We want a surge arrester for the main busbars in house meter cabinets, ahead of the meter. Electricians now wire in separate devices, which takes too long. This one should push onto the dead bars by hand with no more than 150 N, lock itself, and come off again with a screwdriver and under 50 N. The bars are 12 x 5 mm at 40 mm pitch, in the order N, L1, L2, L3, PE. Beside the PE bar it also needs a terminal for an earth wire up to 35 mm² (8 mm across). We get two modules of width, 36 mm, and 265 mm across the bars. The cabinet cover sits 75 mm in front of the bars and the door 105 mm. A 45 mm nose has to come through the cover's 46 mm slot. Keep it under 650 g.

The network is 230/400 V with up to 25 kA of fault current behind a 160 A gG fuse, and it can be 40 °C in there. It must take 7.5 kA of lightning current (10/350) per phase and 30 kA in total to earth, and hold the voltage under 1.5 kV. Nothing may be drawn while it waits, because that power is unmetered. When it wears out it must disconnect itself safely and show that from the front, with or without power. No live part may be reachable with a finger (IP20), and it has to pass EN 61643-11.

We'll sell about 30,000 a year, and it should cost us no more than €35 to make. We have moulding, presswork, a machine shop, joining and an assembly line. Our regular suppliers do castings, extrusions, sintered and turned parts, springs, plating, electronics and standard electrical components.

## Design

**What the brief asks of the inside**

There are three jobs: carry a very large current for about a millisecond, draw nothing for years, and fail safely. The 160 A fuse clears a dead short, but a worn part that leaks a few amps would overheat without blowing it. The unit therefore needs its own thermal disconnector in each phase.

The earth path sees the sum, 30 kA. I size the copper links there at about 16 mm², the smallest earth lead allowed for a Type 1 arrester. Two locating holes narrow the neutral link to 13 mm² locally. That holds: even 30 kA brings 30,000² x 0.00025 = 225,000 A²s, which warms such a neck by about 7 K.

**Drawing nothing while it waits**

Varistors alone would clamp the voltage, but they always leak a little. Triggered spark gaps do not leak, but each pole needs a trigger circuit, and the €35 rules that out. I put a bought varistor in series with a bought gas tube in each phase. The tube insulates until a surge fires it. The varistor then limits the voltage and starves the tube's arc afterwards. The three branches meet on a neutral link, and one larger tube rated 30 kA joins that link to earth.

**Fitting the discs into two modules**

A varistor for 7.5 kA measures 34 x 44 x 5 mm. Set across the case it does not fit: 35.7 mm less two 1.8 mm walls leaves 32.1 mm. Two smaller discs in parallel would fit, but they share current unevenly unless they are matched. So each disc lies flat against the case's side, one over each phase bar. The 40 mm pitch takes the 34 mm width and a moulded carrier 39.7 mm wide. The large tube sits over the PE bar, next to the earth terminal.

Filling the whole case with resin would insulate everything at once. About 250 cm³ of free space at 1.6 g/cm³ would add 400 g and break the 650 g limit. Only the varistors' rims are potted, in pockets at the back of the carriers.

**Gripping the bars at 30 kA**

Each contact is a clip of 0.8 mm hard CuCr1Zr copper that grips the bar's two edges. The gap is about 10.9 mm, so a 12 mm bar spreads each limb 0.6 mm. A stainless spring over the clip adds force; I estimate 30 N a limb in all, to be measured.

Current squeezing through a contact point pushes it open with about 10⁻⁷ x I² x 2.3 newtons. With one point a limb, 15 kA gives 52 N and the contact lifts. With four fingers a limb, each carries 3.75 kA and sees 3.2 N, or 13 N a limb. Hence the slits.

The bar climbs a greased 12° ramp. With friction of 0.1, ten limbs need 10 x 30 x 0.32 = 96 N, and the lock adds about 16 N.

**Locking five places with one pull**

Snap hooks moulded on the case were the first idea. A 1.5 mm thick hook, 7 mm long, that must give way 1.8 mm strains 1.5 x 1.5 x 1.8 / 7² = 8 %, far too much for glass-filled nylon. There would also be several to release.

Instead, one sliding bar carries five rigid hooks that reach 1.8 mm behind the bars with 0.2 mm of play. A coil spring holds it with 14 N. Drawing it 4 mm with a screwdriver raises that to 24 N and clears the bars by 2.2 mm.

**Disconnecting a worn varistor**

An arched beryllium copper leaf, 8 x 0.5 mm, runs from the gas tube to a raised tab on the varistor's electrode. Tin-indium-silver solder that lets go at 175 to 185 °C holds it there. When it melts, the leaf springs about 3 mm away.

That gap alone may not break the arc at 230 V. So a moulded shutter, pushed by a spring with about 6 N, rests against the leaf's edge. Once the leaf is gone it runs 10.5 mm across and covers the 9 mm opening with at least 2 mm to spare. About 3 N remains to hold it there.

**Showing it without power**

A lamp or remote contact would need supply, parts and money. Each shutter instead has an arm in a slot of one common bar. Any of them draws the bar 6 mm, which takes a green flag from behind the window and uncovers a red plate. The bar's return spring resists with about 1 N at most, against the shutter's 3 N.

**The earth terminal**

An M6 screw stands on the earth link's copper tongue and lifts a steel cage, which presses the wire up under the tongue. At 4 N m the force is 4 / (0.2 x 0.006) = 3.3 kN, and it stays in screw, cage, wire and tongue, so the plastic is not clamped. The cage opens 8.8 mm high and 9.4 mm wide.

**Making the pieces**

At 30,000 a year moulds and press tools pay.

- Housing, cover, blank and locking slide are injection moulded in PA6-GF30 V0. The housing opens across its width, so ribs and bosses open towards the cover. Side cores from the front and the earth end form the window, the tool hole, the wire entry and the small details of that end.
- Carriers and shutters are PBT-GF30 V0, which takes up little water and so keeps its sliding fits.
- Links, electrodes, contacts, leaves and cage are stamped from strip. Bends need a radius, larger in the hard spring strip.
- Pane and red plate are die cut from sheet on one tool.
- Varistors, gas tubes, the M6 screw and the eleven cover screws are bought. The cover screws form their own threads in the plastic, so there are no inserts.

**Putting it together**

1. Weld the contacts to their links, then tin them.
2. Solder varistors, electrodes and the large tube to the neutral and earth links. Solder each phase tube between its link and leaf.
3. Put the carriers over the varistors and pot them. Stake the phase links on, make the fusible joints last, and clip on the backing springs.
4. Lay slide and spring in the housing, put cage and screw on the tongue, and lower the works in.
5. Add shutters, pane, red plate, end blank and indicator bar, then screw on the cover.
6. Print the bar size on the cover, grease the ramps and test.

**Check against the brief**

- Width 36 mm: met, 35.7 mm. Only the nose is that wide. At a full 36 mm any moulding error on the plus side would pass the two modules, so it keeps 0.3 mm in hand.
- 265 mm across the bars: met, 237 mm with the pull loop and 241 mm with it drawn out.
- Cover at 75 mm, door at 105 mm: met; the shoulders stand 68 mm and the nose 92 mm in front of the bars.
- Nose for the 46 mm slot: met, 45 mm.
- Under 650 g: met, about 545 g.
- Bars: met for 12 x 5 mm. Bars 10 mm thick do not fit, so the cover is printed "12 x 5 mm bars only".
- Push-on under 150 N: about 112 N worked out; to be tested. It locks itself: the bars push the ramped hooks aside and the spring returns them.
- Release under 50 N: 24 N from the spring on the pull loop, and about 10 x 30 x 0.1 = 30 N to draw the unit off the bars; to be tested.
- 35 mm² wire: met for size; the entry leaves 8.6 x 9 mm under the tongue for an 8 mm wire. The cage's 2 mm floor is its weak place in bending, and missed on paper: reliefs leave it 9.3 mm long, so 3300 x 9.4 / 8 / (9.3 x 2² / 6) = 625 MPa, while DC01 yields by 280 MPa. It needs a thicker floor or stronger steel, then to be tested at 4 N m.
- No standing draw: met, since a gas tube blocks every path.
- 7.5 and 30 kA, 1.5 kV, 25 kA fault current and EN 61643-11: to be tested. From phase to earth two tubes strike in series, at up to 2 x 600 = 1200 V on a slow rise and more on a steep one. Whether that stays under 1.5 kV must first be worked out from the tubes' impulse sparkover.
- Safe disconnection: to be tested for the varistors; missed for the large gas tube, which has no disconnector. I estimate that a rated pulse in a 40 °C cabinet brings the electrode to about 144 °C, only some 30 K below the solder's melting point. The joint also carries spring load for years, so creep needs a long test. Before release the large tube must get a thermal disconnector of its own, made for 30 kA and tested on an overheated tube; its room and cost are still open.
- Status from the front without power: met for a worn varistor, since the flag needs 4.8 mm to clear the window and moves 6 mm. Missed for a worn gas tube, which has no indicator. The large tube's disconnector must move the flag too. The model still lacks both this disconnector and its link to the flag. A tube that fails without heating would still trip nothing, so before release I ask the buyer: may the tubes be measured at set intervals instead?
- IP20: to be tested with the finger. The tool hole and wire entry are under 11 mm.
- €35: not costed; prices and work times must be added up before release. Bought discs and tubes, the mechanical flag, self-threading screws and assembly mostly from one side serve it.

One trade-off lies beyond the brief: with short pulses near 45 kA I expect the contacts' margin against lifting to be almost used up. This stays open; stiffer backing springs would restore it but raise the push-on force.

design.py (build123d, millimetres) builds the pieces and their assembly, and ends with product, the parts list, where each made piece names the folder of its shop programs. Its other words: bodies: what moves as one, the first standing still; joins: how the copies of a body hold; joints: a tree, each at 0 in the pose drawn; holds_by: the pair that keeps a setting, or hand, or load; stops: copies that meet at the end of a range; couples: gears, screws, belts and cables; followers: pushed along until they touch; springs: their two ends; order: each copy with the way it comes from, and how far; show: about six seconds of the product at work; stands: false if it is held, hung or bolted down; mounted: what a wall, door or bench holds; bends: pressed aside as the other moves; part_of: the larger machine; in_place: wound, tied or threaded where it sits; yearly: how many are made in a year; spec: the ratings, loads, sizes and flows of such a product; tools: tool points with their payload. Part 1 of 2:

FILE: design.py
"""Lightning and surge arrester, 3+1 circuit, that clips onto five busbars."""
from functools import cache
from math import radians, tan

from build123d import *

# Pieces are drawn as they lie in the open housing: X along it, Y up from the feet, Z in from the cover's face.
WALL, RIB, DRAFT, CORNER, EDGE = 1.8, 1.5, 0.6, 1.5, 1
PLAY, FIT = 0.2, 0.3  # round moulded pieces, and round the soldered works

# Busbar system to DIN VDE 0603: five bars 12 x 5 at 40; the unit is marked for 5 mm bars only
PITCH, BAR_W, BAR_T = 40, 12, 5
BARS = [k * PITCH for k in (2, 1, 0, -1, -2)]
NEUTRAL, *PHASES, EARTH = BARS

# Case
NEAR, FAR, BASE, SHOULDER, TOP = -116, 115, 10, 78, 102
BODY_W, TERMINAL_W, NOSE_W = 29.5, 32.5, 35.7  # two modules are 36; the rest is for the mould's tolerance
NOSE, NOSE_X, NOSE_SLANT, NOSE_EAVE = 45, 1, 11.5, 1.5  # DIN 43880 nose, for a cover slot of 46
LOW_STEP, BAY_STEP, LEDGE_STEP = 46.5, 61, 69
SHOULDER_END, LEDGE_END, MID_END, BAY_END = 71, 78.5, 91, 96
TERMINAL_END, PRONG_FACE, ENTRY_FACE = -87.5, -110, -113.5
RECESS, RECESS_Z, NOTCH_Z, BAY_Z = (19, 37), 16.5, 20, 25
SKIRT, COVER_SKIRT, SKIRT_END = 5, 8, -112
FLOOR, TERMINAL_FLOOR, NOSE_FLOOR, CEILING = BODY_W - WALL, TERMINAL_W - WALL, NOSE_W - WALL, SHOULDER - WALL
BLOCKS = [  # x0, x1, y0, y1, and how far each reaches across
    (ENTRY_FACE, FAR, BASE, LOW_STEP, BODY_W),
    (PRONG_FACE, BAY_END, BASE, BAY_STEP, BAY_Z),
    (PRONG_FACE, MID_END, BASE, BAY_STEP, BODY_W),
    (PRONG_FACE, LEDGE_END, BASE, LEDGE_STEP, RECESS_Z),
    (PRONG_FACE, SHOULDER_END, BASE, SHOULDER, BODY_W),
    (NOSE_X - NOSE / 2, NOSE_X + NOSE / 2, LEDGE_STEP, TOP, NOSE_W),
    (NEAR, TERMINAL_END, BASE, SHOULDER, RECESS_Z),
    (NEAR, TERMINAL_END, RECESS[1], SHOULDER, NOTCH_Z),
    (PRONG_FACE, TERMINAL_END, BASE, SHOULDER, TERMINAL_W),
    (ENTRY_FACE, TERMINAL_END, BASE, LOW_STEP, TERMINAL_W),
    (NEAR, TERMINAL_END, RECESS[1], LOW_STEP, TERMINAL_W),
    (NEAR, TERMINAL_END, BASE, RECESS[0], TERMINAL_W),
]
WINDOW, WINDOW_Z = (6, 3.6), 11.5
PRONG_Y, PRONG_Z, GROOVE = (58.5, 66), (24.5, 29.5), 0.6
PRONG = [(-1, 2, 3.2), (2.6, 1.3, 1.7), (4.8, 1.1, 1.5)]  # how far out, high, wide
POCKET, POCKET_AT, POCKET_DEPTH = 4, (8.3, 27), 3
BAY, BAY_DEPTH, BAY_R = (LEDGE_END + PLAY, BAY_END - WALL), 14, 5.5
BLANK_Y, BLANK_FLANGE = BAY_STEP - WALL - PLAY, 1.2

# Feet, measured from a bar's middle
FOOT_IN, FOOT_OUT, FOOT_LEAD, FOOT_WINDOW = BAR_W / 2 + 0.3, 13, (2, 4), (8.9, 11.3)
FOOT_WALL, FOOT_SOLE = 1.3, 1.4
SLOT, FOOT_BACK, SEAT_W = (4.5, 13.3), BODY_W + RIB, 2

# Cover screws
SCREW_D, SCREW_L, HEAD_D, HEAD_H, COUNTERBORE, HEAD_Z = 2.2, 9.5, 4.2, 1.8, 4.8, 1.9
PAD_D, PAD_Z, LIP, COVER_RIB, BOSS_D, PILOT_D, PILOT_Z, BOSS_CORE = 6.6, 3.1, 1, 1.2, 4.8, 1.9, 12.5, 2.2
BASE_SCREWS = [(x, 14.5) for x in (111, *(bar - 17 for bar in BARS[:4]), -108)]
NOSE_SCREWS = [(NOSE_X + side * 17.5, 78.5) for side in (1, -1)]
LEDGE_SCREW, END_SCREW, CORNER_SCREW = (73.5, 63), (-110, 71.5), (110.5, 42)
SCREWS = [*BASE_SCREWS, *NOSE_SCREWS, LEDGE_SCREW, END_SCREW, CORNER_SCREW]

# Locking slide
LOOP_END, LOOP_Z, LOOP_H, LOOP_WALL, LOOP_R = -122, (5, 16), 4.5, 1.7, 2.8
LATCH_TRAVEL, STEM, TAIL_T, TAIL_END = 4, 2.8, 2.5, -106
HOOK_REACH, HOOK_PLAY, HOOK_LAND, HOOK_RAMP = 1.8, 0.2, 0.6, 35
SLIDE_Y, SLIDE_Z, SLIDE_END, ROOF_Z = (17.1, 19.8), (13, FLOOR - PLAY), FAR - WALL - PLAY, 17  # the hooks span the middle of the case
LATCH_SPRING, LATCH_SPRING_Y, LATCH_SPRING_Z = dict(wire=0.8, outer=6, active_coils=12, free_length=26, fitted_length=20), 23, 22
LATCH_PEG, LATCH_SEAT = (4, 6), SLIDE_END - STEM - LATCH_SPRING["fitted_length"]

# Surge paths
LINK_T, EARTH_T, LINK_R, LINK_Y, LINK_TIP, NOSING = 1.2, 2, 1.6, 22, 3, 1
PHASE_LINK_W, NEUTRAL_LEG_W, EARTH_W = 9, 13.5, 8  # 11, 16 and 16 mm2
STUDS, STUD_D, STUD_HEAD, WING = [(side * 11, 31.5) for side in (1, -1)], 2.2, (4.2, 1), 7
VARISTOR, VARISTOR_T, VARISTOR_Y, VARISTOR_R, POTTING_GAP = (34, 44), 5, 50, 4, 1.4
ELECTRODE, ELECTRODE_T, TAB_D, TAB_Y, VENT_D, VENT_Y, RELIEF, RELIEF_X = (30, 40), 0.8, 6, 58.5, 3, 8, (28, 1.5), 8
PAD, PAD_PITCH, TUBE_PAD, NECK, PEG_D = (7, 34), 9, 20, (42, 56), 3  # three fingers behind each varistor
PHASE_TUBE, PHASE_TUBE_Y, EARTH_TUBE, EARTH_TUBE_X = (16, 6), 35.5, (24, 9), -76
LEAF_T, LEAF_W, LEAF_R, LEAF_PAD, LEAF_ARCH, LEAF_FOOT, LEAF_TOE = 0.5, 8, 1.5, 6, (9, 1.5), 3.5, 1.8
LEAF_SET = 3.4, -5.6, 2  # root, knee and heel are formed as 7 N at the foot would bend them; unsoldered, it swings up 3 mm
CONTACT_T, CONTACT_R, CONTACT_Z, CONTACT_GAP, CONTACT_LEAN = 0.8, 1.6, (2.2, 12.6), 10.8, 11
CONTACT_FLARE = [(3.7, 12), (1.7, 40)]  # drop and angle of the ramp that a bar climbs, and of the mouth; both are greased
FINGERS, SLIT, SLIT_Y = 4, 1, 17  # eight points share a bar's current, so that none lifts
BACKING_T, BACKING_R, BACKING_LEAN, BACKING_BITE, BACKING_SET = 0.8, 3.2, 16, 0.1, 0.5  # with it a limb presses 30 N
SOLDER, STACK_PLAY = 0.1, 0.5  # a varistor hangs on its carrier's deck, and its tolerance ends in the room behind it
NEUTRAL_Z = FLOOR - STACK_PLAY - LINK_T  # the stack, from the floor toward the cover
VARISTOR_Z = NEUTRAL_Z - SOLDER - VARISTOR_T
PLATE_Z = VARISTOR_Z - SOLDER - ELECTRODE_T
DECK_Z, TAB_H = PLATE_Z - RIB, RIB - SOLDER
LINK_Z = DECK_Z - LINK_T
TUBE_Z = LINK_Z - SOLDER - PHASE_TUBE[1]
EARTH_TUBE_Z = NEUTRAL_Z - SOLDER - EARTH_TUBE[1]
EARTH_Z = EARTH_TUBE_Z - SOLDER - EARTH_T
BRIDGE_Y = LINK_Y + LINK_T
CELL_Y, RIM_Z, POCKET_Y = BRIDGE_Y + CONTACT_T + BACKING_T + FIT, NEUTRAL_Z - STACK_PLAY, VARISTOR[1] / 2 + POTTING_GAP
PEGS = [(x, VARISTOR_Y) for x in (66, -PITCH / 2)]
SLITS = [CONTACT_Z[0] - SLIT / 2 + k * (CONTACT_Z[1] - CONTACT_Z[0] + SLIT) / FINGERS for k in range(1, FINGERS)]

# Thermal trip and indicator
CARRIER_W, CARRIER_TOP, OPENING, KERB = PITCH - 0.3, CEILING - 0.4, 9, 1.2
TRIP_TRAVEL, TRIP_PLAY, BLADE_T, BLADE_Y, BLADE_PLAY = 10.5, 1, 1.2, 51, 0.1
TROUGH, TROUGH_Z, ARM, ARM_H = (67.7, 74), 12, (-3, -1), 3
TRIP_SPRING, TRIP_SPRING_Y, TRIP_SPRING_Z = dict(wire=0.45, outer=4.5, active_coils=20, free_length=40, fitted_length=19.35), 71.5, 15
FLAG_TRAVEL, FLAG_OVERRUN, FLAG, FLAG_Y, STALK = 6, 0.3, (11, 1.4, 8), 96, (-8, -4.5)
INDICATOR_Y, INDICATOR_Z, ROD = (68, CEILING - 0.3), (9.8, 11.8), 2.2
RETURN_SPRING = dict(wire=0.3, outer=4, active_coils=14, free_length=23, fitted_length=20)
CARD_X, CARD_Z, CARD_T, PANE_Y, RED_Y = (-3, 5), (PAD_Z + PLAY, NOSE_FLOOR - PLAY), 1, 98.8, 93.5
CELLS_END, CELL_X, BLADE_Z = 1.5 * PITCH, CARRIER_W / 2 - RIB, DECK_Z - BLADE_PLAY - BLADE_T
RETURN_X, RETURN_Y, RETURN_Z = -CELLS_END - 1, sum(INDICATOR_Y) / 2, sum(INDICATOR_Z) / 2
RETURN_SEAT = RETURN_X - RETURN_SPRING["fitted_length"]

# Earth terminal, for 35 mm2 rigid
TERMINAL_X, TERMINAL_Z, TOOL_HOLE, ENTRY, ENTRY_Y, ENTRY_FLARE = -99, 24.3, 10, (9.4, 9), 22.4, 2
CAGE_T, CAGE_R, CAGE_W, CAGE_L, CAGE_GAP, CAGE_Y, CAGE_TRAVEL, APRON = 2, 1, 13.4, 12.6, 0.1, 22.2, 8.5, 8.5
TONGUE_Y, TONGUE_W = 31, 8.8  # lower than the entry's roof, so that the wire bears on copper only
CLAMP_D, CLAMP_L, CLAMP_HEAD, CLAMP_KEY, CLAMP_PITCH = 6, 20, (10, 6), 5, 1
CLAMP_Y, TONGUE_END = TONGUE_Y + EARTH_T + CLAMP_L, TERMINAL_X - CAGE_L / 2 + PLAY
CAPTIVE_Y, APRON_W, APRON_ROOT = CLAMP_Y + CLAMP_HEAD[1] + PLAY, CAGE_W - 2 * (CAGE_T + CAGE_R), CAGE_T + CAGE_R + FIT
TONGUE_ROOT = [TERMINAL_X + CAGE_L / 2 + 2 * PLAY + x for x in (0, EARTH_W)]
EARTH_LEG = [x + EARTH_W + EARTH_T for x in TONGUE_ROOT]


def spans(*rectangles, mode=Mode.ADD):
    """Rectangles (x0, x1, y0, y1) in the open sketch."""
    for x0, x1, y0, y1 in rectangles:
        with Locations(((x0 + x1) / 2, (y0 + y1) / 2)):
            Rectangle(abs(x1 - x0), abs(y1 - y0), mode=mode)


def patch(*rectangles):
    """A sketch of rectangles."""
    with BuildSketch() as sketch:
        spans(*rectangles)
    return sketch.sketch


def about(x, y, length, width):
    """The rectangle round a middle."""
    return x - length / 2, x + length / 2, y - width / 2, y + width / 2


def discs(places, d):
    """A sketch of circles."""
    with BuildSketch() as sketch:
        with Locations(*places):
            Circle(d / 2)
    return sketch.sketch


def figure(*corners):
    """A sketch through corners (x, y), or (x, y, radius), anticlockwise."""
    with BuildSketch() as sketch:
        Polygon(*(corner[:2] for corner in corners), align=None)
        for x, y, radius in (corner for corner in corners if len(corner) == 3):
            fillet(sketch.vertices().sort_by_distance((x, y, 0))[0], radius)
    return sketch.sketch


def flat(sketch, z0, z1, mode=Mode.ADD, on=Plane.XY):
    """Extrudes a sketch from z0 to z1 over a plane."""
    extrude(on.offset(z0) * sketch, z1 - z0, dir=on.z_dir, mode=mode)


def drafted(sketch, z0, z1, mode=Mode.ADD, on=Plane.XY, angle=DRAFT, edge=0):
    """The same, narrowing toward z1 by the mould's draft; edge rounds that end."""
    solids = []
    for face in (Pos(Z=z0) * sketch).faces():
        solid = Solid.extrude(face, (0, 0, z1 - z0))
        solid = solid.draft(solid.faces().filter_by(Plane.XY, reverse=True), Plane((0, 0, z0), z_dir=(0, 0, z1 - z0)), angle)
        solids.append(on * (solid.fillet(edge, solid.edges().group_by(Axis.Z)[-1]) if edge else solid))
    add(solids, mode=mode)


def strap(line, t, r, z0, z1, on=Plane.XY, ends=(0, -1)):
    """A strip of thickness t, bent along its middle line with the inner radius r, its ends' corners rounded."""
    with BuildPart() as strip:
        with BuildSketch(mode=Mode.PRIVATE) as section:
            with BuildLine():
                FilletPolyline(*line, radius=r + t / 2)
            trace(line_width=t)
        flat(section.sketch, z0, z1, on=on)
        if ends:
            fillet([strip.edges().sort_by(lambda e: (e.center() - on.from_local_coords((*line[k], z))).length)[0] for k in ends for z in (z0, z1)], NOSING)
    return strip.part


def outline(z, inset=0):
    """The case's side outline at the depth z, or a line inside it."""
    with BuildSketch() as side:
        spans(*((x0 + inset, x1 - inset, y0 + inset, y1 - inset) for x0, x1, y0, y1, depth in BLOCKS if depth >= z))
        quarters = lambda v: sum(side.sketch.is_inside((v.X + a, v.Y + b, 0)) for a in (-1, 1) for b in (-1, 1))
        fillet(side.vertices().filter_by(lambda v: quarters(v) == 1), EDGE if inset else CORNER)
    return side.sketch


def case(inset):
    """The stepped body with its nose and terminal block, or the room inside it."""
    with BuildPart() as body:
        for z in sorted({block[4] for block in BLOCKS}):
            drafted(outline(z, inset), WALL, z - inset, edge=0 if z < BODY_W else EDGE / 2 if inset else EDGE)
        foot, back = SHOULDER + inset / 3, NOSE_W + WALL
        under_nose = figure((0, BODY_W - inset), (foot, BODY_W - inset), (foot + NOSE_SLANT, NOSE_W - inset), (foot, back), (0, back))
        flat(under_nose, -NOSE, NOSE, Mode.SUBTRACT, Plane.YZ)
    return body.part


def feet(*sides):
    """The feet beside each bar, with lead-in and window."""
    corners = [(FOOT_IN, BASE + WALL), (FOOT_IN, FOOT_LEAD[1]), (FOOT_IN + FOOT_LEAD[0], 0), (FOOT_OUT, 0), (FOOT_OUT, BASE + WALL)]
    with BuildSketch() as row:
        for side in sides:
            with Locations(*((bar, 0) for bar in BARS)):
                Polygon(*[(side * x, y) for x, y in corners][::side], align=None)
                spans((side * FOOT_WINDOW[0], side * FOOT_WINDOW[1], FOOT_LEAD[1], BASE), mode=Mode.SUBTRACT)
    return row.sketch


@cache
def housing_room():
    """All that opens toward the cover: the room less its bosses and ribs, and the slots in its walls."""
    with BuildPart() as room:
        add(case(WALL))
        # Screw bosses, tied to the nearest wall
        ties = [(x - RIB, x + RIB, BASE, y) for x, y in BASE_SCREWS]
        walls = NOSE_X + NOSE / 2, NOSE_X - NOSE / 2, LEDGE_END, NEAR
        ties += [(x, wall, y - RIB / 2, y + RIB / 2) for (x, y), wall in zip((*NOSE_SCREWS, LEDGE_SCREW, END_SCREW), walls)]
        ties += [(x - RIB, FAR, *sorted((y + RIB * (1 if y > wall else -1), wall))) for (x, y), wall in ((BASE_SCREWS[0], BASE), (CORNER_SCREW, LOW_STEP))]
        drafted(discs(SCREWS, BOSS_D) + patch(*ties), TERMINAL_FLOOR, PAD_Z, Mode.SUBTRACT)
        flat(discs(SCREWS, PAD_D + PLAY), WALL, PAD_Z)
        drafted(discs(SCREWS, PILOT_D), PAD_Z, PILOT_Z)
        # Roof of the slide's channel, seat of its spring, and a rib over each bar that carries it
        left, right = TERMINAL_X - CAGE_L / 2 - PLAY, TERMINAL_X + CAGE_L / 2 + PLAY
        roof, over = SLIDE_Y[1] + PLAY, LATCH_SPRING_Y + LATCH_SPRING["outer"] / 2 + PLAY
        ribs = (right, LATCH_SEAT, roof, roof + RIB), (LATCH_SEAT - RIB, LATCH_SEAT, roof, over + RIB), (LATCH_SEAT - RIB, LATCH_SEAT + 14, over, over + RIB)
        drafted(patch(*ribs), TERMINAL_FLOOR, ROOF_Z, Mode.SUBTRACT)
        drafted(patch(*((bar - SLOT[0] + 0.5, bar - SLOT[0] + 0.5 + RIB, BASE, SLIDE_Y[0] + 0.1) for bar in BARS)), FLOOR, SLIDE_Z[0], Mode.SUBTRACT)
        # End walls of the cells, seat of the indicator's spring, ledges for the blank, pegs for the neutral link
        ribs = [(side * CELLS_END, side * (CELLS_END + RIB), *y) for side, top in ((1, SHOULDER), (-1, TROUGH[0])) for y in ((BRIDGE_Y + RIB, NECK[0] - 0.5), (NECK[1] + 0.5, top))]
        ledge, web = BLANK_Y - BLANK_FLANGE, BAY[0] - BLANK_FLANGE - PLAY
        ribs += [*(about(x, ledge - RIB / 2, 4, RIB) for x in BAY), (LEDGE_SCREW[0] + RIB, web, ledge - RIB, LEDGE_SCREW[1])]
        drafted(patch(*ribs, (RETURN_SEAT - RIB, RETURN_SEAT, TROUGH[0], SHOULDER)), FLOOR, PAD_Z + PLAY, Mode.SUBTRACT)
        drafted(patch(about(RETURN_SEAT - RIB / 2, RETURN_Y, 2 * RIB, ROD + 3 * PLAY)), WALL, INDICATOR_Z[1] + PLAY)
        flat(discs(PEGS, PEG_D - FIT), FLOOR, NEUTRAL_Z - FIT, Mode.SUBTRACT)
        # Rails for the pane and the red plate
        with BuildSketch(mode=Mode.PRIVATE) as rails:
            spans((CARD_X[0] - RIB, CARD_X[1] + RIB, RED_Y - RIB, TOP))
            spans((CARD_X[0] + 1, CARD_X[1] - 1, RED_Y - RIB, TOP), mode=Mode.SUBTRACT)
            spans(*((CARD_X[0] - PLAY, CARD_X[1] + PLAY, y - 0.1, top) for y, top in ((RED_Y, RED_Y + CARD_T + 0.1), (PANE_Y, TOP))), mode=Mode.SUBTRACT)
        drafted(rails.sketch, NOSE_FLOOR, NOSE_W / 2, Mode.SUBTRACT)
        # The terminal's pocket, braced against the screw's torque, its wire tunnel and tool tube
        seat, under, over, front = CAGE_Y - CAGE_T, TONGUE_Y - PLAY, TONGUE_Y + EARTH_T + PLAY, TERMINAL_Z - TOOL_HOLE / 2 - WALL
        ribs = [(NEAR, left, ENTRY_Y - WALL, ENTRY_Y + ENTRY[0] + WALL), (TERMINAL_X - RIB / 2, TERMINAL_X + RIB / 2, BASE, seat), (right, right + RIB, roof, under)]
        ribs += [(right, EARTH, under - RIB, under), (right, EARTH, over, over + RIB)]
        drafted(patch(*ribs, (left - RIB, left, over, CAPTIVE_Y + 1), (right, right + RIB, over, CAPTIVE_Y + 1)), TERMINAL_FLOOR, front, Mode.SUBTRACT)
        flat(patch((left, right, seat, CAPTIVE_Y)), TERMINAL_FLOOR, TERMINAL_Z + CAGE_W / 2 + PLAY)
        with BuildPart(mode=Mode.SUBTRACT) as tube:
            drafted(patch((left - RIB, right + RIB, CAPTIVE_Y, SHOULDER)), TERMINAL_FLOOR, front)
            fillet(tube.edges().group_by(Axis.Z)[0].filter_by(Axis.Y), TOOL_HOLE / 2)
        # Slots for contacts and hooks
        for side, depth in ((1, SLIDE_Z[0]), (-1, FLOOR)):
            drafted(patch(*((bar + side * SLOT[0], bar + side * SLOT[1], -1, BASE + WALL + 1) for bar in BARS)), WALL, depth)
        # Notch for the pull loop
        drafted(patch((NEAR - 1, SKIRT_END + 0.5, SKIRT - 1, BASE + 0.4)), WALL, RECESS_Z)
        # The bay's opening, with its round tongue
        with BuildPart():
            drafted(patch((*BAY, BLANK_Y - 1, BAY_STEP + 1)), WALL, BAY_DEPTH)
            flat(discs([(BAY_DEPTH + PLAY, sum(BAY) / 2)], 2 * BAY_R), BASE, TOP, Mode.SUBTRACT, Plane.ZX)
    return room.part


def top_cores(reach):
    """The status window, and the tool hole with the lip that keeps the screw captive."""
    with BuildPart() as cores:
        drafted(patch(about(WINDOW_Z, 0, *WINDOW)), PANE_Y, TOP + reach, on=Plane.ZX, angle=-DRAFT)
        drafted(discs([(TERMINAL_Z, TERMINAL_X)], TOOL_HOLE), CAPTIVE_Y + WALL, TOP + reach, on=Plane.ZX, angle=-DRAFT)
        flat(discs([(TERMINAL_Z, TERMINAL_X)], CLAMP_HEAD[0] - 2.4), CAPTIVE_Y - PLAY, CAPTIVE_Y + WALL, on=Plane.ZX)
    return cores.part


def end_cores(reach):
    """The wire entry and the small pocket under it."""
    with BuildPart() as cores:
        drafted(patch(about(ENTRY_Y + ENTRY[0] / 2, TERMINAL_Z, *ENTRY)), TERMINAL_X - CAGE_L / 2 + PLAY, NEAR - reach, on=Plane.YZ, angle=-ENTRY_FLARE)
        drafted(patch(about(*POCKET_AT, POCKET, POCKET)), NEAR + POCKET_DEPTH, NEAR - reach, on=Plane.YZ, angle=-DRAFT)
    return cores.part


def side_plate():
    """The cover's plate with its rounded edge; the top strip is the eave of the housing's nose."""
    with BuildPart() as plate:
        flat(outline(0) + patch((NEAR, SKIRT_END + 1, COVER_SKIRT, BASE + WALL)), 0, WALL)
        fillet(plate.edges().group_by(Axis.Z)[0], EDGE)
    return plate.part


def make_housing():
    with BuildPart() as housing:
        add([case(0), side_plate().split(Plane.ZX.offset(TOP - NOSE_EAVE), Keep.TOP)])
        flat(patch(*(about(bar, BASE + WALL / 2, SEAT_W, WALL) for bar in BARS)), WALL, BODY_W)  # a level seat for each bar
        for side, z in ((1, SLIDE_Z[0]), (-1, FLOOR)):
            drafted(feet(side), z, FOOT_BACK)
        drafted(patch((NEAR + PLAY, SKIRT_END, SKIRT, BASE + WALL)), RECESS_Z, TERMINAL_FLOOR)
        # Four tapered prongs and the groove between them
        for y in PRONG_Y:
            for z in PRONG_Z:
                loft([Plane.YZ.offset(PRONG_FACE - out) * patch(about(y, z, *size)) for out, *size in PRONG], ruled=True)
        flat(patch((PRONG_Y[0] + 1.5, PRONG_Y[1] - 1.5, NOTCH_Z + 1, NOSE_W)), PRONG_FACE + GROOVE, PRONG_FACE, Mode.SUBTRACT, Plane.YZ)
        add([housing_room(), top_cores(1), end_cores(1)], mode=Mode.SUBTRACT)
        # The long bosses are cored from the back
        drafted(discs([*BASE_SCREWS, *NOSE_SCREWS, CORNER_SCREW], BOSS_CORE), PILOT_Z + WALL, NOSE_W, Mode.SUBTRACT, angle=-DRAFT)
    return housing.part


def counterbores():
    """The cover's screw holes; the counterbore at the far corner is open."""
    with BuildPart() as holes:
        flat(discs(SCREWS, COUNTERBORE) + patch((CORNER_SCREW[0] - 1, FAR, CORNER_SCREW[1] - 1, LOW_STEP)), 0, HEAD_Z)
        flat(discs(SCREWS, SCREW_D + 0.3), HEAD_Z, PAD_Z)
    return holes.part


def make_cover():
    with BuildPart() as cover:
        add(side_plate().split(Plane.ZX.offset(TOP - NOSE_EAVE - 0.1), Keep.BOTTOM))
        flat(feet(1, -1), 0, WALL)
        # Each foot shields a contact's limb with a sole and a wall, which runs on inside and parts it from the screws and its neighbours
        sole, inner = FOOT_IN + FOOT_LEAD[0], FOOT_OUT - FOOT_WALL
        shields = [(bar + side * x, bar + side * FOOT_OUT, 0, y) for bar in BARS for side in (1, -1) for x, y in ((sole, FOOT_SOLE), (inner, CELL_Y - FIT))]
        drafted(patch(*shields), WALL, SLIDE_Z[0] - PLAY)
        # Lip, open at the contacts, and screw pads
        gaps = patch(*((bar + side * SLOT[0], bar + side * (inner + PLAY), BASE, SLIDE_Y[0]) for bar in BARS for side in (1, -1)))
        flat(outline(0, WALL + PLAY) - outline(0, WALL + PLAY + LIP) - gaps + discs(SCREWS, PAD_D), WALL, PAD_Z)
        # Shelves under and over the contacts; the upper ones shut the cells' floors
        under = [about(bar, BRIDGE_Y - (EARTH_T if bar == EARTH else LINK_T) - FIT - COVER_RIB / 2, PHASE_LINK_W, COVER_RIB) for bar in BARS]
        over = {bar: about(bar, CELL_Y + RIB / 2, PHASE_LINK_W, RIB) for bar in BARS}
        webs = [about(bar, CELL_Y + 2.5, COVER_RIB, 5) for bar in (NEUTRAL, EARTH)]
        # A roof on each cell and two cheeks, which hold the blade on its deck and box the arc in; a tongue laps each side wall
        roof, wide = TROUGH[0] - 0.5, CELL_X - FIT
        cheeks = [(bar + side * (LEAF_W / 2 + TRIP_PLAY), bar + side * (LEAF_W / 2 + TRIP_PLAY + COVER_RIB), BLADE_Y, roof) for bar in PHASES for side in (1, -1)]
        laps = [(bar + side * (wide - COVER_RIB), bar + side * wide, CELL_Y + RIB + FIT, roof) for bar in PHASES for side in (1, -1)]
        for ribs, z in (
            ([*under, over[NEUTRAL], over[EARTH], *webs], CONTACT_Z[1]),
            ([over[bar] for bar in PHASES], LINK_Z - FIT),
            (cheeks + [(bar - wide, bar + wide, roof - COVER_RIB, roof) for bar in PHASES], BLADE_Z - PLAY),
            (laps, WALL + 3),
            # Ribs that hold the slide's spring, earth link, terminal, indicator bar, pane and red plate
            ([about(NEUTRAL + PITCH / 2, LATCH_SPRING_Y, BAR_W / 2, COVER_RIB)], LATCH_SPRING_Z - LATCH_SPRING["outer"] / 2 - PLAY),
            ([about(EARTH_TUBE_X, VARISTOR_Y, BAR_W, COVER_RIB)], EARTH_Z - STACK_PLAY),
            ([(TERMINAL_X - COVER_RIB / 2, TERMINAL_X + COVER_RIB / 2, CAGE_Y, CLAMP_Y)], TERMINAL_Z - CAGE_W / 2 - PLAY),
            ([(bar + side * PITCH / 3, bar + side * PITCH / 3 + COVER_RIB, roof - PLAY, INDICATOR_Y[1] - 1) for bar in PHASES for side in (1, -1)], INDICATOR_Z[0] - FIT),
            ([(*CARD_X, y - 0.1 - COVER_RIB, y - 0.1) for y in (PANE_Y, RED_Y)], WINDOW_Z - FLAG[2] / 2 - 0.5),
        ):
            drafted(patch(*ribs), WALL, z)
        add(counterbores(), mode=Mode.SUBTRACT)
    return cover.part


def make_end_blank():
    """Drawn lying flat: X across the case, Y along it."""
    with BuildPart() as blank:
        flat(patch((WALL + 0.1, BAY_DEPTH - PLAY, BAY[0] + 0.3, BAY[1] - 0.3)) - discs([(BAY_DEPTH + PLAY, sum(BAY) / 2)], 2 * (BAY_R + PLAY)), 0, WALL)
        # A flange under the housing's wall
        flat(patch((PAD_Z + PLAY, BAY_DEPTH + RIB, BAY[0] - BLANK_FLANGE, BAY[1] - EDGE)), 0, -BLANK_FLANGE)
    return blank.part


def loop_core(reach):
    """The pull loop's pocket, for a screwdriver."""
    with BuildPart() as core:
        with BuildSketch(mode=Mode.PRIVATE) as eye:
            spans((LOOP_Z[0] + LOOP_WALL, LOOP_Z[1] - LOOP_WALL, LOOP_END + LOOP_WALL, SKIRT_END - LOOP_WALL))
            fillet(eye.vertices(), LOOP_R - LOOP_WALL)
        drafted(eye.sketch, BASE - LOOP_H + 1, BASE + reach, on=Plane.ZX, angle=-DRAFT)
    return core.part


def make_locking_slide():
    heel, catch, tail = FOOT_IN + STEM, BASE - BAR_T - HOOK_PLAY, (BASE - PLAY - TAIL_T, BASE - PLAY)
    tip, rise = HOOK_REACH - BAR_W / 2, catch - HOOK_LAND
    ramp = (-FOOT_IN - FOOT_LEAD[0], 0), (-FOOT_IN, rise - (FOOT_IN + tip) / tan(radians(HOOK_RAMP))), (tip, rise)  # it starts where the feet's lead-in does
    loop = (LOOP_END, SKIRT_END, tail[1] - LOOP_H, tail[1])
    with BuildPart() as slide:
        with BuildSketch(mode=Mode.PRIVATE) as bar:
            spans((EARTH - heel, SLIDE_END, *SLIDE_Y), (SLIDE_END - STEM, SLIDE_END, SLIDE_Y[0], LATCH_SPRING_Y + 3.5), (LOOP_END, EARTH - FOOT_IN - 1, *tail), loop)
            with Locations(*((x, 0) for x in BARS)):  # a hook behind each 12 x 5 bar
                Polygon((-heel, 0), *ramp, (tip, catch), (-FOOT_IN, catch), (-FOOT_IN, SLIDE_Y[1]), (-heel, SLIDE_Y[1]), align=None)
        drafted(bar.sketch, *SLIDE_Z)
        drafted(patch((LOOP_END, EARTH - FOOT_OUT - 1, *tail), loop), SLIDE_Z[0], LOOP_Z[0])
        flat(patch((LOOP_END - 1, TAIL_END, 0, BASE)), LOOP_Z[1], FLOOR, Mode.SUBTRACT)
        fillet(slide.edges().filter_by(lambda e: e.center().X < LOOP_END + 1 and e.length < LOOP_H - 0.01 and e.bounding_box().size.Z < 0.01), LOOP_R)
        add(loop_core(1), mode=Mode.SUBTRACT)
        flat(discs([(LATCH_SPRING_Y, LATCH_SPRING_Z)], LATCH_PEG[0]), SLIDE_END - 1, SLIDE_END - STEM - LATCH_PEG[1], on=Plane.YZ)
    return slide.part


def make_carrier(staked=True):
    """The cell of one pole: the varistor is potted behind its deck, the link staked on its front."""
    out, stop, kerb = CARRIER_W / 2, ARM[0] - TRIP_TRAVEL, TROUGH[0] + BLADE_T + PLAY
    sides = lambda y0, y1, x=CELL_X: [(side * x, side * out, y0, y1) for side in (1, -1)]
    with BuildPart() as carrier:
        flat(patch((-out, out, LINK_Y, CARRIER_TOP)) - patch(about(0, TAB_Y, OPENING, OPENING)), DECK_Z, PLATE_Z)
        # Side walls, and a floor with a gap for the link
        drafted(patch(*sides(LINK_Y, TROUGH[0]), *sides(CELL_Y, CELL_Y + RIB, PHASE_LINK_W / 2 + FIT)), DECK_Z, WALL + PLAY)
        # The spring's channel with the shutter's stop, and the two kerbs that guide the blade
        drafted(patch(*sides(LINK_Y, CARRIER_TOP), (-out, out, TROUGH[1] + PLAY, CARRIER_TOP), (stop - RIB, stop, TROUGH[0], CARRIER_TOP)), DECK_Z, TROUGH_Z)
        flat(patch((-CELL_X - PLAY, CELL_X + PLAY, BLADE_Y - PLAY - KERB, BLADE_Y - PLAY), (-CELL_X - PLAY, CELL_X + PLAY, kerb, kerb + KERB)), DECK_Z, DECK_Z - KERB)
        # Two studs, headed hot over the link
        flat(discs(STUDS, STUD_D), DECK_Z, LINK_Z)
        flat(discs(STUDS, STUD_HEAD[0] if staked else STUD_D), LINK_Z, LINK_Z - STUD_HEAD[1] * (1 if staked else (STUD_HEAD[0] / STUD_D) ** 2))
        # The varistor's pocket, lower where the neutral link passes; the carrier stands on its two end rims
        rims = [about(0, VARISTOR_Y + side * (POCKET_Y + RIB / 2), CARRIER_W, RIB) for side in (1, -1)]
        drafted(patch(*rims, *sides(VARISTOR_Y - POCKET_Y, VARISTOR_Y + POCKET_Y)), PLATE_Z, RIM_Z)
        drafted(patch(*rims), PLATE_Z, FLOOR)
    return carrier.part


def make_potting():
    """Resin that seals a varistor's rim and fixes it in its carrier."""
    with BuildPart() as potting:
        drafted(patch(about(0, 0, 2 * CELL_X, 2 * POCKET_Y)), PLATE_Z, RIM_Z, angle=-DRAFT)
        for size, radius, z in ((ELECTRODE, VARISTOR_R / 2, PLATE_Z), (VARISTOR, VARISTOR_R, VARISTOR_Z)):
            with BuildSketch(Plane.XY.offset(z)):
                RectangleRounded(*size, radius)
            extrude(amount=NEUTRAL_Z - z, mode=Mode.SUBTRACT)
    return potting.part


def make_shutter():
    """The blade that runs in between leaf and electrode; a rod carries its spring."""
    front, back, top, rod = LEAF_W / 2, CELL_X - TRIP_PLAY, TROUGH[0] + BLADE_T, TRIP_SPRING_Z + ROD / 2
    wall = (ARM[0], back, TROUGH[0], top)
    with BuildPart() as shutter:
        flat(patch((front, back, BLADE_Y, top), wall), BLADE_Z, BLADE_Z + BLADE_T)
        flat(figure((BLADE_Z, front), (BLADE_Z + BLADE_T / 3, front), (BLADE_Z, front + BLADE_T / 2)), BLADE_Y, TROUGH[0], Mode.SUBTRACT, Plane.ZX)
        flat(patch(wall), BLADE_Z, rod)
        drafted(patch(wall, (*ARM, *TROUGH)), rod, TROUGH_Z)
        drafted(patch((*ARM, RETURN_Y - ARM_H / 2, RETURN_Y + ARM_H / 2)), rod, INDICATOR_Z[0] + PLAY)
        flat(patch((ARM[0] + 1, back, TRIP_SPRING_Y - ROD / 2, TRIP_SPRING_Y + ROD / 2)), rod, rod - ROD)
    return shutter.part


def make_indicator_bar():
    """Any shutter draws it along by a slot, and its flag leaves the window."""
    lost = TRIP_TRAVEL - FLAG_TRAVEL
    with BuildPart() as indicator:
        with BuildSketch(mode=Mode.PRIVATE) as bar:
            spans((RETURN_X, CELLS_END + 0.15, *INDICATOR_Y), (*STALK, INDICATOR_Y[0], FLAG_Y))
            spans((RETURN_SEAT - 3, RETURN_X, RETURN_Y - ROD / 2, RETURN_Y + ROD / 2))
            spans(*((x + ARM[0] - lost, x + ARM[1] + FLAG_TRAVEL + FLAG_OVERRUN + TRIP_PLAY, RETURN_Y - ARM_H / 2 - PLAY, RETURN_Y + ARM_H / 2 + PLAY) for x in PHASES), mode=Mode.SUBTRACT)
        flat(bar.sketch, *INDICATOR_Z)
        for side in (1, -1):
            drafted(patch((STALK[0], STALK[0] + FLAG[0], FLAG_Y - PLAY, FLAG_Y + FLAG[1])), RETURN_Z, WINDOW_Z + side * FLAG[2] / 2)
    return indicator.part


def make_card():
    """The clear pane, and the red plate under the flag."""
    with BuildPart() as card:
        with BuildSketch():
            RectangleRounded(CARD_Z[1] - CARD_Z[0], CARD_X[1] - CARD_X[0], NOSING)
        extrude(amount=CARD_T)
    return card.part


def mirrored(*half):
    """A symmetric line from its right half."""
    return [(-x, y) for x, y in reversed(half)] + list(half)


def contact_line():
    """Two limbs that grip a bar's edges, with flared tips."""
    knee, y, bridge = (CONTACT_GAP + CONTACT_T) / 2, BASE - BAR_T / 2, BRIDGE_Y + CONTACT_T / 2
    limb = [(knee + (bridge - y) * tan(radians(CONTACT_LEAN)), bridge), (knee, y)]
    for drop, angle in CONTACT_FLARE:
        limb.append((limb[-1][0] + drop * tan(radians(angle)), limb[-1][1] - drop))
    return mirrored(*limb)


def backing_line():
    """Its tips bear on the contact just over the knees."""
    (knee, y), above, bridge = contact_line()[-3], 1.5, BRIDGE_Y + CONTACT_T + BACKING_T / 2
    tip = knee + above * tan(radians(CONTACT_LEAN)) + (CONTACT_T + BACKING_T) / 2 - BACKING_BITE
    return mirrored((tip + (bridge - y - above) * tan(radians(BACKING_LEAN)), bridge), (tip, y + above))


def leaf_line():
    """From the gas tube in an arch down to the fusible joint; arm and upturned toe stand right across the blade's path."""
    root, foot, toe = TUBE_Z - SOLDER - LEAF_T / 2, PLATE_Z - TAB_H - SOLDER - LEAF_T / 2, TAB_Y + LEAF_FOOT
    return [(PHASE_TUBE_Y - LEAF_PAD, root), (PHASE_TUBE_Y, root), (PHASE_TUBE_Y + LEAF_ARCH[0], root - LEAF_ARCH[1]),
            (TAB_Y - LEAF_FOOT, foot), (toe, foot), (toe + LEAF_TOE, foot - LEAF_TOE)]


def cage_line():
    """A frame with a doubled roof, which takes four turns of thread; the inner lap bears under the outer one, whose end is welded down."""
    side, roof = (CAGE_W - CAGE_T) / 2, TONGUE_Y - CAGE_Y + EARTH_T + FIT + CAGE_T / 2
    lap = roof + CAGE_T + CAGE_GAP
    return [(CAGE_W / 2, lap), (-side, lap), (-side, -CAGE_T / 2), (side, -CAGE_T / 2), (side, roof), (CAGE_T / 2 + 0.6 * CAGE_R - side, roof)]


LEG_Y, LOBE_Y, LOBE_Z = BRIDGE_Y + LINK_R, TONGUE_Y + EARTH_T + LINK_R, EARTH_Z + EARTH_T + LINK_R  # where the links' bends end
# Each link's plate runs from one side of its leg round to the other
PHASE_HALF = [(PHASE_LINK_W / 2, PHASE_TUBE_Y + 6), (PHASE_LINK_W / 2, STUDS[0][1] + WING / 2),  # two wings for the studs
              (STUDS[0][0] + WING / 2, STUDS[0][1] + WING / 2), (STUDS[0][0] + WING / 2, STUDS[0][1] - WING / 2), (PHASE_LINK_W / 2, STUDS[0][1] - WING / 2)]
PHASE_PLATE = [(PHASE_LINK_W / 2, LEG_Y), *((x, y, NOSING) for x, y in reversed(mirrored(*PHASE_HALF))), (-PHASE_LINK_W / 2, LEG_Y)]
PAD_EDGE = [(bar + k * PAD_PITCH + side * PAD[0] / 2, out) for bar in PHASES for k in (1, 0, -1) for side, out in ((1, False), (1, True), (-1, True), (-1, False))]
NEUTRAL_LEG = NEUTRAL - NEUTRAL_LEG_W / 2, NEUTRAL + NEUTRAL_LEG_W / 2
NEUTRAL_PLATE = [(NEUTRAL_LEG[1], LEG_Y), *((x, y, 0.9) for x, y in (  # a pad behind each varistor and the large tube
    (NEUTRAL_LEG[1], NECK[1]), *((x, VARISTOR_Y + PAD[1] / 2 if out else NECK[1]) for x, out in PAD_EDGE),
    *((EARTH_TUBE_X + side * TUBE_PAD / 2, y) for side, y in ((1, NECK[1]), (1, VARISTOR_Y + TUBE_PAD / 2), (-1, VARISTOR_Y + TUBE_PAD / 2), (-1, NECK[0]))),
    *((x, VARISTOR_Y - PAD[1] / 2 if out else NECK[0]) for x, out in reversed(PAD_EDGE)), (NEUTRAL_LEG[0], NECK[0]))), (NEUTRAL_LEG[0], LEG_Y)]
EARTH_PLATE = [  # by the large tube and the tongue's root
    (EARTH_LEG[1], LEG_Y), (EARTH_LEG[1], VARISTOR_Y - 8, 2), (EARTH_TUBE_X + 8, VARISTOR_Y - 8, 3), (EARTH_TUBE_X + 8, VARISTOR_Y + 8, 3), (TONGUE_ROOT[1], VARISTOR_Y + 8, 3),
    (TONGUE_ROOT[1], LOBE_Y + 2 + EARTH_W, 2), (TONGUE_ROOT[0], LOBE_Y + 2 + EARTH_W, 3), (TONGUE_ROOT[0], LOBE_Y), (TONGUE_ROOT[1], LOBE_Y),
    (TONGUE_ROOT[1], LOBE_Y + 2, 0.9), (EARTH_LEG[0], LOBE_Y + 2, 0.9), (EARTH_LEG[0], LEG_Y)]
TONGUE = [  # X and Z
    (TONGUE_ROOT[1], LOBE_Z), (TONGUE_ROOT[1], TERMINAL_Z, 2), (TONGUE_ROOT[0] + 0.7, TERMINAL_Z + TONGUE_W / 2, 2), (TONGUE_END, TERMINAL_Z + TONGUE_W / 2, NOSING),
    (TONGUE_END, TERMINAL_Z - TONGUE_W / 2, NOSING), (TONGUE_ROOT[0], TERMINAL_Z - TONGUE_W / 2, NOSING), (TONGUE_ROOT[0], LOBE_Z)]


def clip(line, t, r):
    """A bent strip whose limbs are slit into fingers."""
    with BuildPart() as part:
        add(strap(line, t, r, *CONTACT_Z, ends=()))
        with BuildSketch(Plane.YZ):
            with Locations(*((0, z) for z in SLITS)):
                SlotOverall(2 * SLIT_Y, SLIT)
        extrude(amount=FOOT_OUT, both=True, mode=Mode.SUBTRACT)
    return part.part


def make_contact():
    return clip(contact_line(), CONTACT_T, CONTACT_R)


def make_backing_spring():
    return clip(backing_line(), BACKING_T, BACKING_R)


def make_trip_leaf():
    return strap(leaf_line(), LEAF_T, LEAF_R, -LEAF_W / 2, LEAF_W / 2, Plane.YZ)


def link(plate, z, t, holes=(), d=0):
    """A copper plate at the depth z, whose leg turns in under a contact's bridge."""
    line = (LEG_Y + 1, z + t / 2), (BRIDGE_Y - t / 2, z + t / 2), (BRIDGE_Y - t / 2, LINK_TIP)
    with BuildPart() as part:
        flat(figure(*plate) - discs(holes, d) if holes else figure(*plate), z, z + t)
        add(strap(line, t, LINK_R, plate[-1][0], plate[0][0], Plane.YZ, ends=(-1,)))
    return part.part


def make_phase_link():
    return link(PHASE_PLATE, LINK_Z, LINK_T, STUDS, STUD_D + PLAY)


def make_neutral_link():
    return link(NEUTRAL_PLATE, NEUTRAL_Z, LINK_T, PEGS, PEG_D)


def make_earth_link():
    middle, tongue = EARTH_Z + EARTH_T / 2, TONGUE_Y + EARTH_T / 2
    with BuildPart() as earth:
        add(link(EARTH_PLATE, EARTH_Z, EARTH_T))
        add(strap([(LOBE_Y + 1, middle), (tongue, middle), (tongue, LOBE_Z + 0.5)], EARTH_T, LINK_R, *TONGUE_ROOT, Plane.YZ, ends=()))
        flat(figure(*TONGUE), -TONGUE_Y, -TONGUE_Y - EARTH_T, on=Plane.XZ)
    return earth.part


def make_trip_electrode():
    """Its embossed tab meets the leaf in the carrier's opening, under the shutter's path."""
    with BuildPart() as electrode:
        with BuildSketch():
            RectangleRounded(*ELECTRODE, VARISTOR_R / 2)
            with Locations((0, VENT_Y)):  # lets the flux out
                Circle(VENT_D / 2, mode=Mode.SUBTRACT)
            with Locations((RELIEF_X, 0), (-RELIEF_X, 0)):  # ease the copper's pull on the ceramic
                SlotOverall(*RELIEF, rotation=90, mode=Mode.SUBTRACT)
        extrude(amount=ELECTRODE_T)
        for z, mode in ((ELECTRODE_T, Mode.ADD), (0, Mode.SUBTRACT)):
            with Locations((0, VARISTOR_Y - TAB_Y, z)):
                Cone(TAB_D / 2 + TAB_H, TAB_D / 2, TAB_H, align=(Align.CENTER, Align.CENTER, Align.MIN), mode=mode)
    return electrode.part


def make_terminal_cage():
    front, floor = -CAGE_L / 2, -CAGE_T / 2
    with BuildPart() as cage:
        add(strap(cage_line(), CAGE_T, CAGE_R, front, -front, Plane.XZ))
        flat(discs([(0, 0)], CLAMP_D), CAGE_TRAVEL, cage_line()[0][1] + CAGE_T, Mode.SUBTRACT)
        # An apron, bent down from the floor between two reliefs, shuts the entry under the rising cage
        flat(patch((-CAGE_W, CAGE_W, front, front + APRON_ROOT)), CAGE_R, -CAGE_T, Mode.SUBTRACT)
        add(strap([(0, floor), (front + CAGE_T / 2, floor), (front + CAGE_T / 2, -APRON)], CAGE_T, CAGE_R, -APRON_W / 2, APRON_W / 2, Plane.YZ, ends=(-1,)))
    return cage.part


def make_spring(wire, outer, fitted_length, **_):
    # The room that the coil fills
    with BuildPart() as spring:
        flat(discs([(0, 0)], outer) - discs([(0, 0)], outer - 2 * wire), 0, fitted_length)
    return spring.part


def make_varistor():
    with BuildPart() as varistor:
        with BuildSketch():
            RectangleRounded(*VARISTOR, VARISTOR_R)
        extrude(amount=VARISTOR_T)
    return varistor.part


def make_gas_tube(d, length):
    """A ceramic ring between two electrodes."""
    with BuildPart() as tube:
        flat(discs([(0, 0)], d - 1.5), 0, length)
        flat(discs([(0, 0)], d), 1, length - 1)
    return tube.part


def make_terminal_screw():
    with BuildPart() as screw:
        flat(discs([(0, 0)], CLAMP_D), 0, -CLAMP_L)
        flat(discs([(0, 0)], CLAMP_HEAD[0]), 0, CLAMP_HEAD[1])
        with BuildSketch(Plane.XY.offset(CLAMP_HEAD[1])):
            RegularPolygon(CLAMP_KEY / 2, 6, major_radius=False)
        extrude(amount=-CLAMP_HEAD[1] / 2, mode=Mode.SUBTRACT)
    return screw.part


def make_cover_screw():
    with BuildPart() as screw:
        flat(discs([(0, 0)], HEAD_D), 0, HEAD_H)
        fillet(screw.edges().sort_by(Axis.Z)[-1], 0.8)
        flat(patch(about(0, 0, SCREW_D, 0.6), about(0, 0, 0.6, SCREW_D)), HEAD_H, HEAD_H / 3, Mode.SUBTRACT)
        flat(discs([(0, 0)], SCREW_D), 0, -SCREW_L)
    return screw.part


if __name__ == "__main__":
    def at(x=0, y=0, z=0, turn=(0, 0, 0)):
        """A place in the housing, which stands on its feet with the cover toward -x."""
        return Plane.YZ.location * Location((x, y, z), turn)

    ALONG, OVER = (0, 90, 0), (180, 0, 0)
    contact, backing, phase_link, leaf = make_contact(), make_backing_spring(), make_phase_link(), make_trip_leaf()
    varistor, electrode, tube, potting = make_varistor(), make_trip_electrode(), make_gas_tube(*PHASE_TUBE), make_potting()
    carrier, shutter, spring, card, screw = make_carrier(), make_shutter(), make_spring(**TRIP_SPRING), make_card(), make_cover_screw()
    assembly = Compound(children=[
        at() * make_housing(),  # Housing-1
        at() * make_cover(),  # Cover-1
        Pos(0, 0, BLANK_Y) * make_end_blank(),  # End blank-1
        at() * make_locking_slide(),  # Locking slide-1
        at(LATCH_SEAT, LATCH_SPRING_Y, LATCH_SPRING_Z, ALONG) * make_spring(**LATCH_SPRING),  # Slide spring-1
        *[at(bar) * contact for bar in BARS],  # Busbar contact
        *[at(bar) * backing for bar in BARS],  # Backing spring
        at() * make_neutral_link(),  # Neutral link-1
        at() * make_earth_link(),  # Earth link-1
        at(EARTH_TUBE_X, VARISTOR_Y, EARTH_TUBE_Z) * make_gas_tube(*EARTH_TUBE),  # Earth gas tube-1
        *[at(bar) * phase_link for bar in PHASES],  # Phase link
        *[at(bar, PHASE_TUBE_Y, TUBE_Z) * tube for bar in PHASES],  # Phase gas tube
        *[at(bar) * leaf for bar in PHASES],  # Trip leaf
        *[at(bar, VARISTOR_Y, PLATE_Z + ELECTRODE_T, OVER) * electrode for bar in PHASES],  # Trip electrode
        *[at(bar, VARISTOR_Y, VARISTOR_Z) * varistor for bar in PHASES],  # Varistor
        *[at(bar) * carrier for bar in PHASES],  # Carrier
        *[at(bar, VARISTOR_Y) * potting for bar in PHASES],  # Potting
        *[at(bar) * shutter for bar in PHASES],  # Shutter
        *[at(bar + ARM[1], TRIP_SPRING_Y, TRIP_SPRING_Z, ALONG) * spring for bar in PHASES],  # Shutter spring
        at() * make_indicator_bar(),  # Indicator bar-1
        at(RETURN_SEAT, RETURN_Y, RETURN_Z, ALONG) * make_spring(**RETURN_SPRING),  # Indicator spring-1
        Pos(sum(CARD_Z) / 2, sum(CARD_X) / 2, PANE_Y) * card,  # Pane-1
        Pos(sum(CARD_Z) / 2, sum(CARD_X) / 2, RED_Y) * card,  # Red plate-1
        Pos(TERMINAL_Z, TERMINAL_X, CAGE_Y) * make_terminal_cage(),  # Terminal cage-1
        Pos(TERMINAL_Z, TERMINAL_X, CLAMP_Y) * make_terminal_screw(),  # Terminal screw-1
        *[at(x, y, HEAD_Z, OVER) * screw for x, y in SCREWS],  # Cover screw
    ])


def made(folder, material, finish, **more):
    return {"folder": folder, "material": material, "finish": finish, **more}


def lay(*copies, way=(-1, 0, 0), travel=40):
    """A step of the assembly; most pieces go in from the cover's side."""
    return {"put": list(copies), "from": list(way), "travel": travel}


def each(name, count=3):
    return [f"{name}-{k + 1}" for k in range(count)]


GREY, CASE, COPPER, UP, BACK = "#d9dadb plastic", "PA6-GF30 V0", "copper ETP", (0, 0, 1), (0, -1, 0)
POLES = list(enumerate(PHASES, 1))
TURNS = 360 * CAGE_TRAVEL / CLAMP_PITCH

product = {
    "name": "Busbar-mounted lightning and surge arrester, 3+1",
    "yearly": 30000,
    "pieces": {
        "Housing": made("housing", CASE, GREY),
        "Cover": made("cover", CASE, GREY),
        "End blank": made("end_blank", CASE, GREY),
        "Locking slide": made("locking_slide", CASE, GREY),
        "Carrier": made("carrier", "PBT-GF30 V0", "black plastic", set=True),
        "Potting": made("potting", "cast epoxy", "#3a3530 plastic"),
        "Shutter": made("shutter", "PBT-GF30 V0", "#e8e2d0 plastic"),
        "Indicator bar": made("indicator_bar", "PA6 V0", "#11702f plastic"),
        "Pane": made("card", "PC V0", "clear"),
        "Red plate": made("card", "PC V0", "#c0281e plastic"),
        "Busbar contact": made("busbar_contact", "copper CuCr1Zr", "tin", flexible=True),  # hard-rolled, aged C18150 strip
        "Backing spring": made("backing_spring", "stainless spring steel 301", "stainless steel", flexible=True),
        "Phase link": made("phase_link", COPPER, "tin"),
        "Neutral link": made("neutral_link", COPPER, "tin"),
        "Earth link": made("earth_link", COPPER, "tin"),
        "Trip electrode": made("trip_electrode", COPPER, "tin"),
        "Trip leaf": made("trip_leaf", "beryllium copper", "tin", flexible=True),  # mill-hardened C17200 spring strip
        "Terminal cage": made("terminal_cage", "steel DC01", "zinc steel"),
        "Slide spring": made("slide_spring", "spring steel", "steel"),
        "Shutter spring": made("shutter_spring", "spring steel", "steel"),
        "Indicator spring": made("indicator_spring", "spring steel", "steel"),
        "Varistor": {"bought": "zinc oxide varistor disc 34 x 44 x 5, silvered faces, glazed rim, 300 V, 7.5 kA, 1.4 W", "finish": "#2a4f8f paint", "grams": 41},
        "Phase gas tube": {"bought": "gas discharge tube 16 x 6, tinned copper electrodes, sparkover 600 V, 7.5 kA", "finish": "white ceramic", "grams": 6},
        "Earth gas tube": {"bought": "gas discharge tube 24 x 9, tinned copper electrodes, sparkover 600 V, 305 V AC continuous, 30 kA", "finish": "white ceramic", "grams": 22},
        "Terminal screw": {"bought": f"ISO4762 M{CLAMP_D}x{CLAMP_L}", "finish": "zinc steel"},
        "Cover screw": {"bought": "TAPPING 2.2x9.5", "finish": "zinc steel"},
    },
    "bodies": {"frame": ["Housing-1"], "slide": ["Locking slide-1"], **{f"shutter {k}": [f"Shutter-{k}"] for k, _ in POLES},
               "indicator": ["Indicator bar-1"], "screw": ["Terminal screw-1"], "cage": ["Terminal cage-1"]},
    # Welds are ultrasonic. The solder is tin-silver-copper, but at a leaf's foot tin-indium-silver, which lets go at 175 to 185 C
    "joins": [
        ["Busbar contact-1", "Neutral link-1", "weld"], ["Busbar contact-5", "Earth link-1", "weld"],
        ["Earth gas tube-1", "Neutral link-1", "solder"], ["Earth link-1", "Earth gas tube-1", "solder"],
        *([f"Backing spring-{k + 1}", f"Busbar contact-{k + 1}", "clamp"] for k in range(len(BARS))),
        *(join for k, _ in POLES for join in (
            [f"Busbar contact-{k + 1}", f"Phase link-{k}", "weld"], [f"Phase gas tube-{k}", f"Phase link-{k}", "solder"],
            [f"Trip leaf-{k}", f"Phase gas tube-{k}", "solder"], [f"Trip leaf-{k}", f"Trip electrode-{k}", "solder"],
            [f"Trip electrode-{k}", f"Varistor-{k}", "solder"], [f"Varistor-{k}", "Neutral link-1", "solder"],
            [f"Carrier-{k}", f"Phase link-{k}", "stake"], [f"Potting-{k}", f"Carrier-{k}", "glue"], [f"Potting-{k}", f"Varistor-{k}", "glue"])),
    ],
    "joints": [
        {"name": "latch", "type": "slide", "on": "frame", "moves": "slide", "at": [sum(SLIDE_Z) / 2, 0, sum(SLIDE_Y) / 2], "axis": BACK, "range": [0, LATCH_TRAVEL]},
        *({"name": f"trip {k}", "type": "slide", "on": "frame", "moves": f"shutter {k}", "at": [TRIP_SPRING_Z, bar, TRIP_SPRING_Y], "axis": BACK,
           "range": [-TRIP_PLAY, TRIP_TRAVEL], "holds_by": [f"Trip leaf-{k}", f"Shutter-{k}"]} for k, bar in POLES),
        {"name": "flag", "type": "slide", "on": "frame", "moves": "indicator", "at": [RETURN_Z, 0, RETURN_Y], "axis": BACK, "range": [0, FLAG_TRAVEL + FLAG_OVERRUN]},
        {"name": "tighten", "type": "hinge", "on": "frame", "moves": "screw", "at": [TERMINAL_Z, TERMINAL_X, CLAMP_Y], "axis": [0, 0, -1], "range": [0, TURNS]},
        {"name": "clamp", "type": "slide", "on": "frame", "moves": "cage", "at": [TERMINAL_Z, TERMINAL_X, CAGE_Y], "axis": UP, "range": [0, CAGE_TRAVEL]},
    ],
    "bends": [[f"Trip leaf-{k}", f"Shutter-{k}"] for k, _ in POLES],  # once its solder melts, a leaf springs clear of the shutter by itself
    "couples": [{"follows": "clamp", "drive": "tighten", "ratio": CLAMP_PITCH / 360, "between": ["Terminal cage-1", "Terminal screw-1"]}],
    "followers": [{"joint": "flag", "between": ["Indicator bar-1", *each("Shutter")], "toward": -1}],
    "stops": [
        *({"joint": "latch", "at": end, "between": ["Locking slide-1", "Housing-1"]} for end in (0, LATCH_TRAVEL)),
        *({"joint": f"trip {k}", "at": end, "between": [f"Shutter-{k}", f"Carrier-{k}"]} for k, _ in POLES for end in (-TRIP_PLAY, TRIP_TRAVEL)),
        *({"joint": "flag", "at": end, "between": ["Indicator bar-1", "Housing-1"]} for end in (0, FLAG_TRAVEL + FLAG_OVERRUN)),
        {"joint": "clamp", "at": 0, "between": ["Terminal cage-1", "Housing-1"]},
        {"joint": "clamp", "at": CAGE_TRAVEL, "between": ["Terminal cage-1", "Earth link-1"]},
    ],
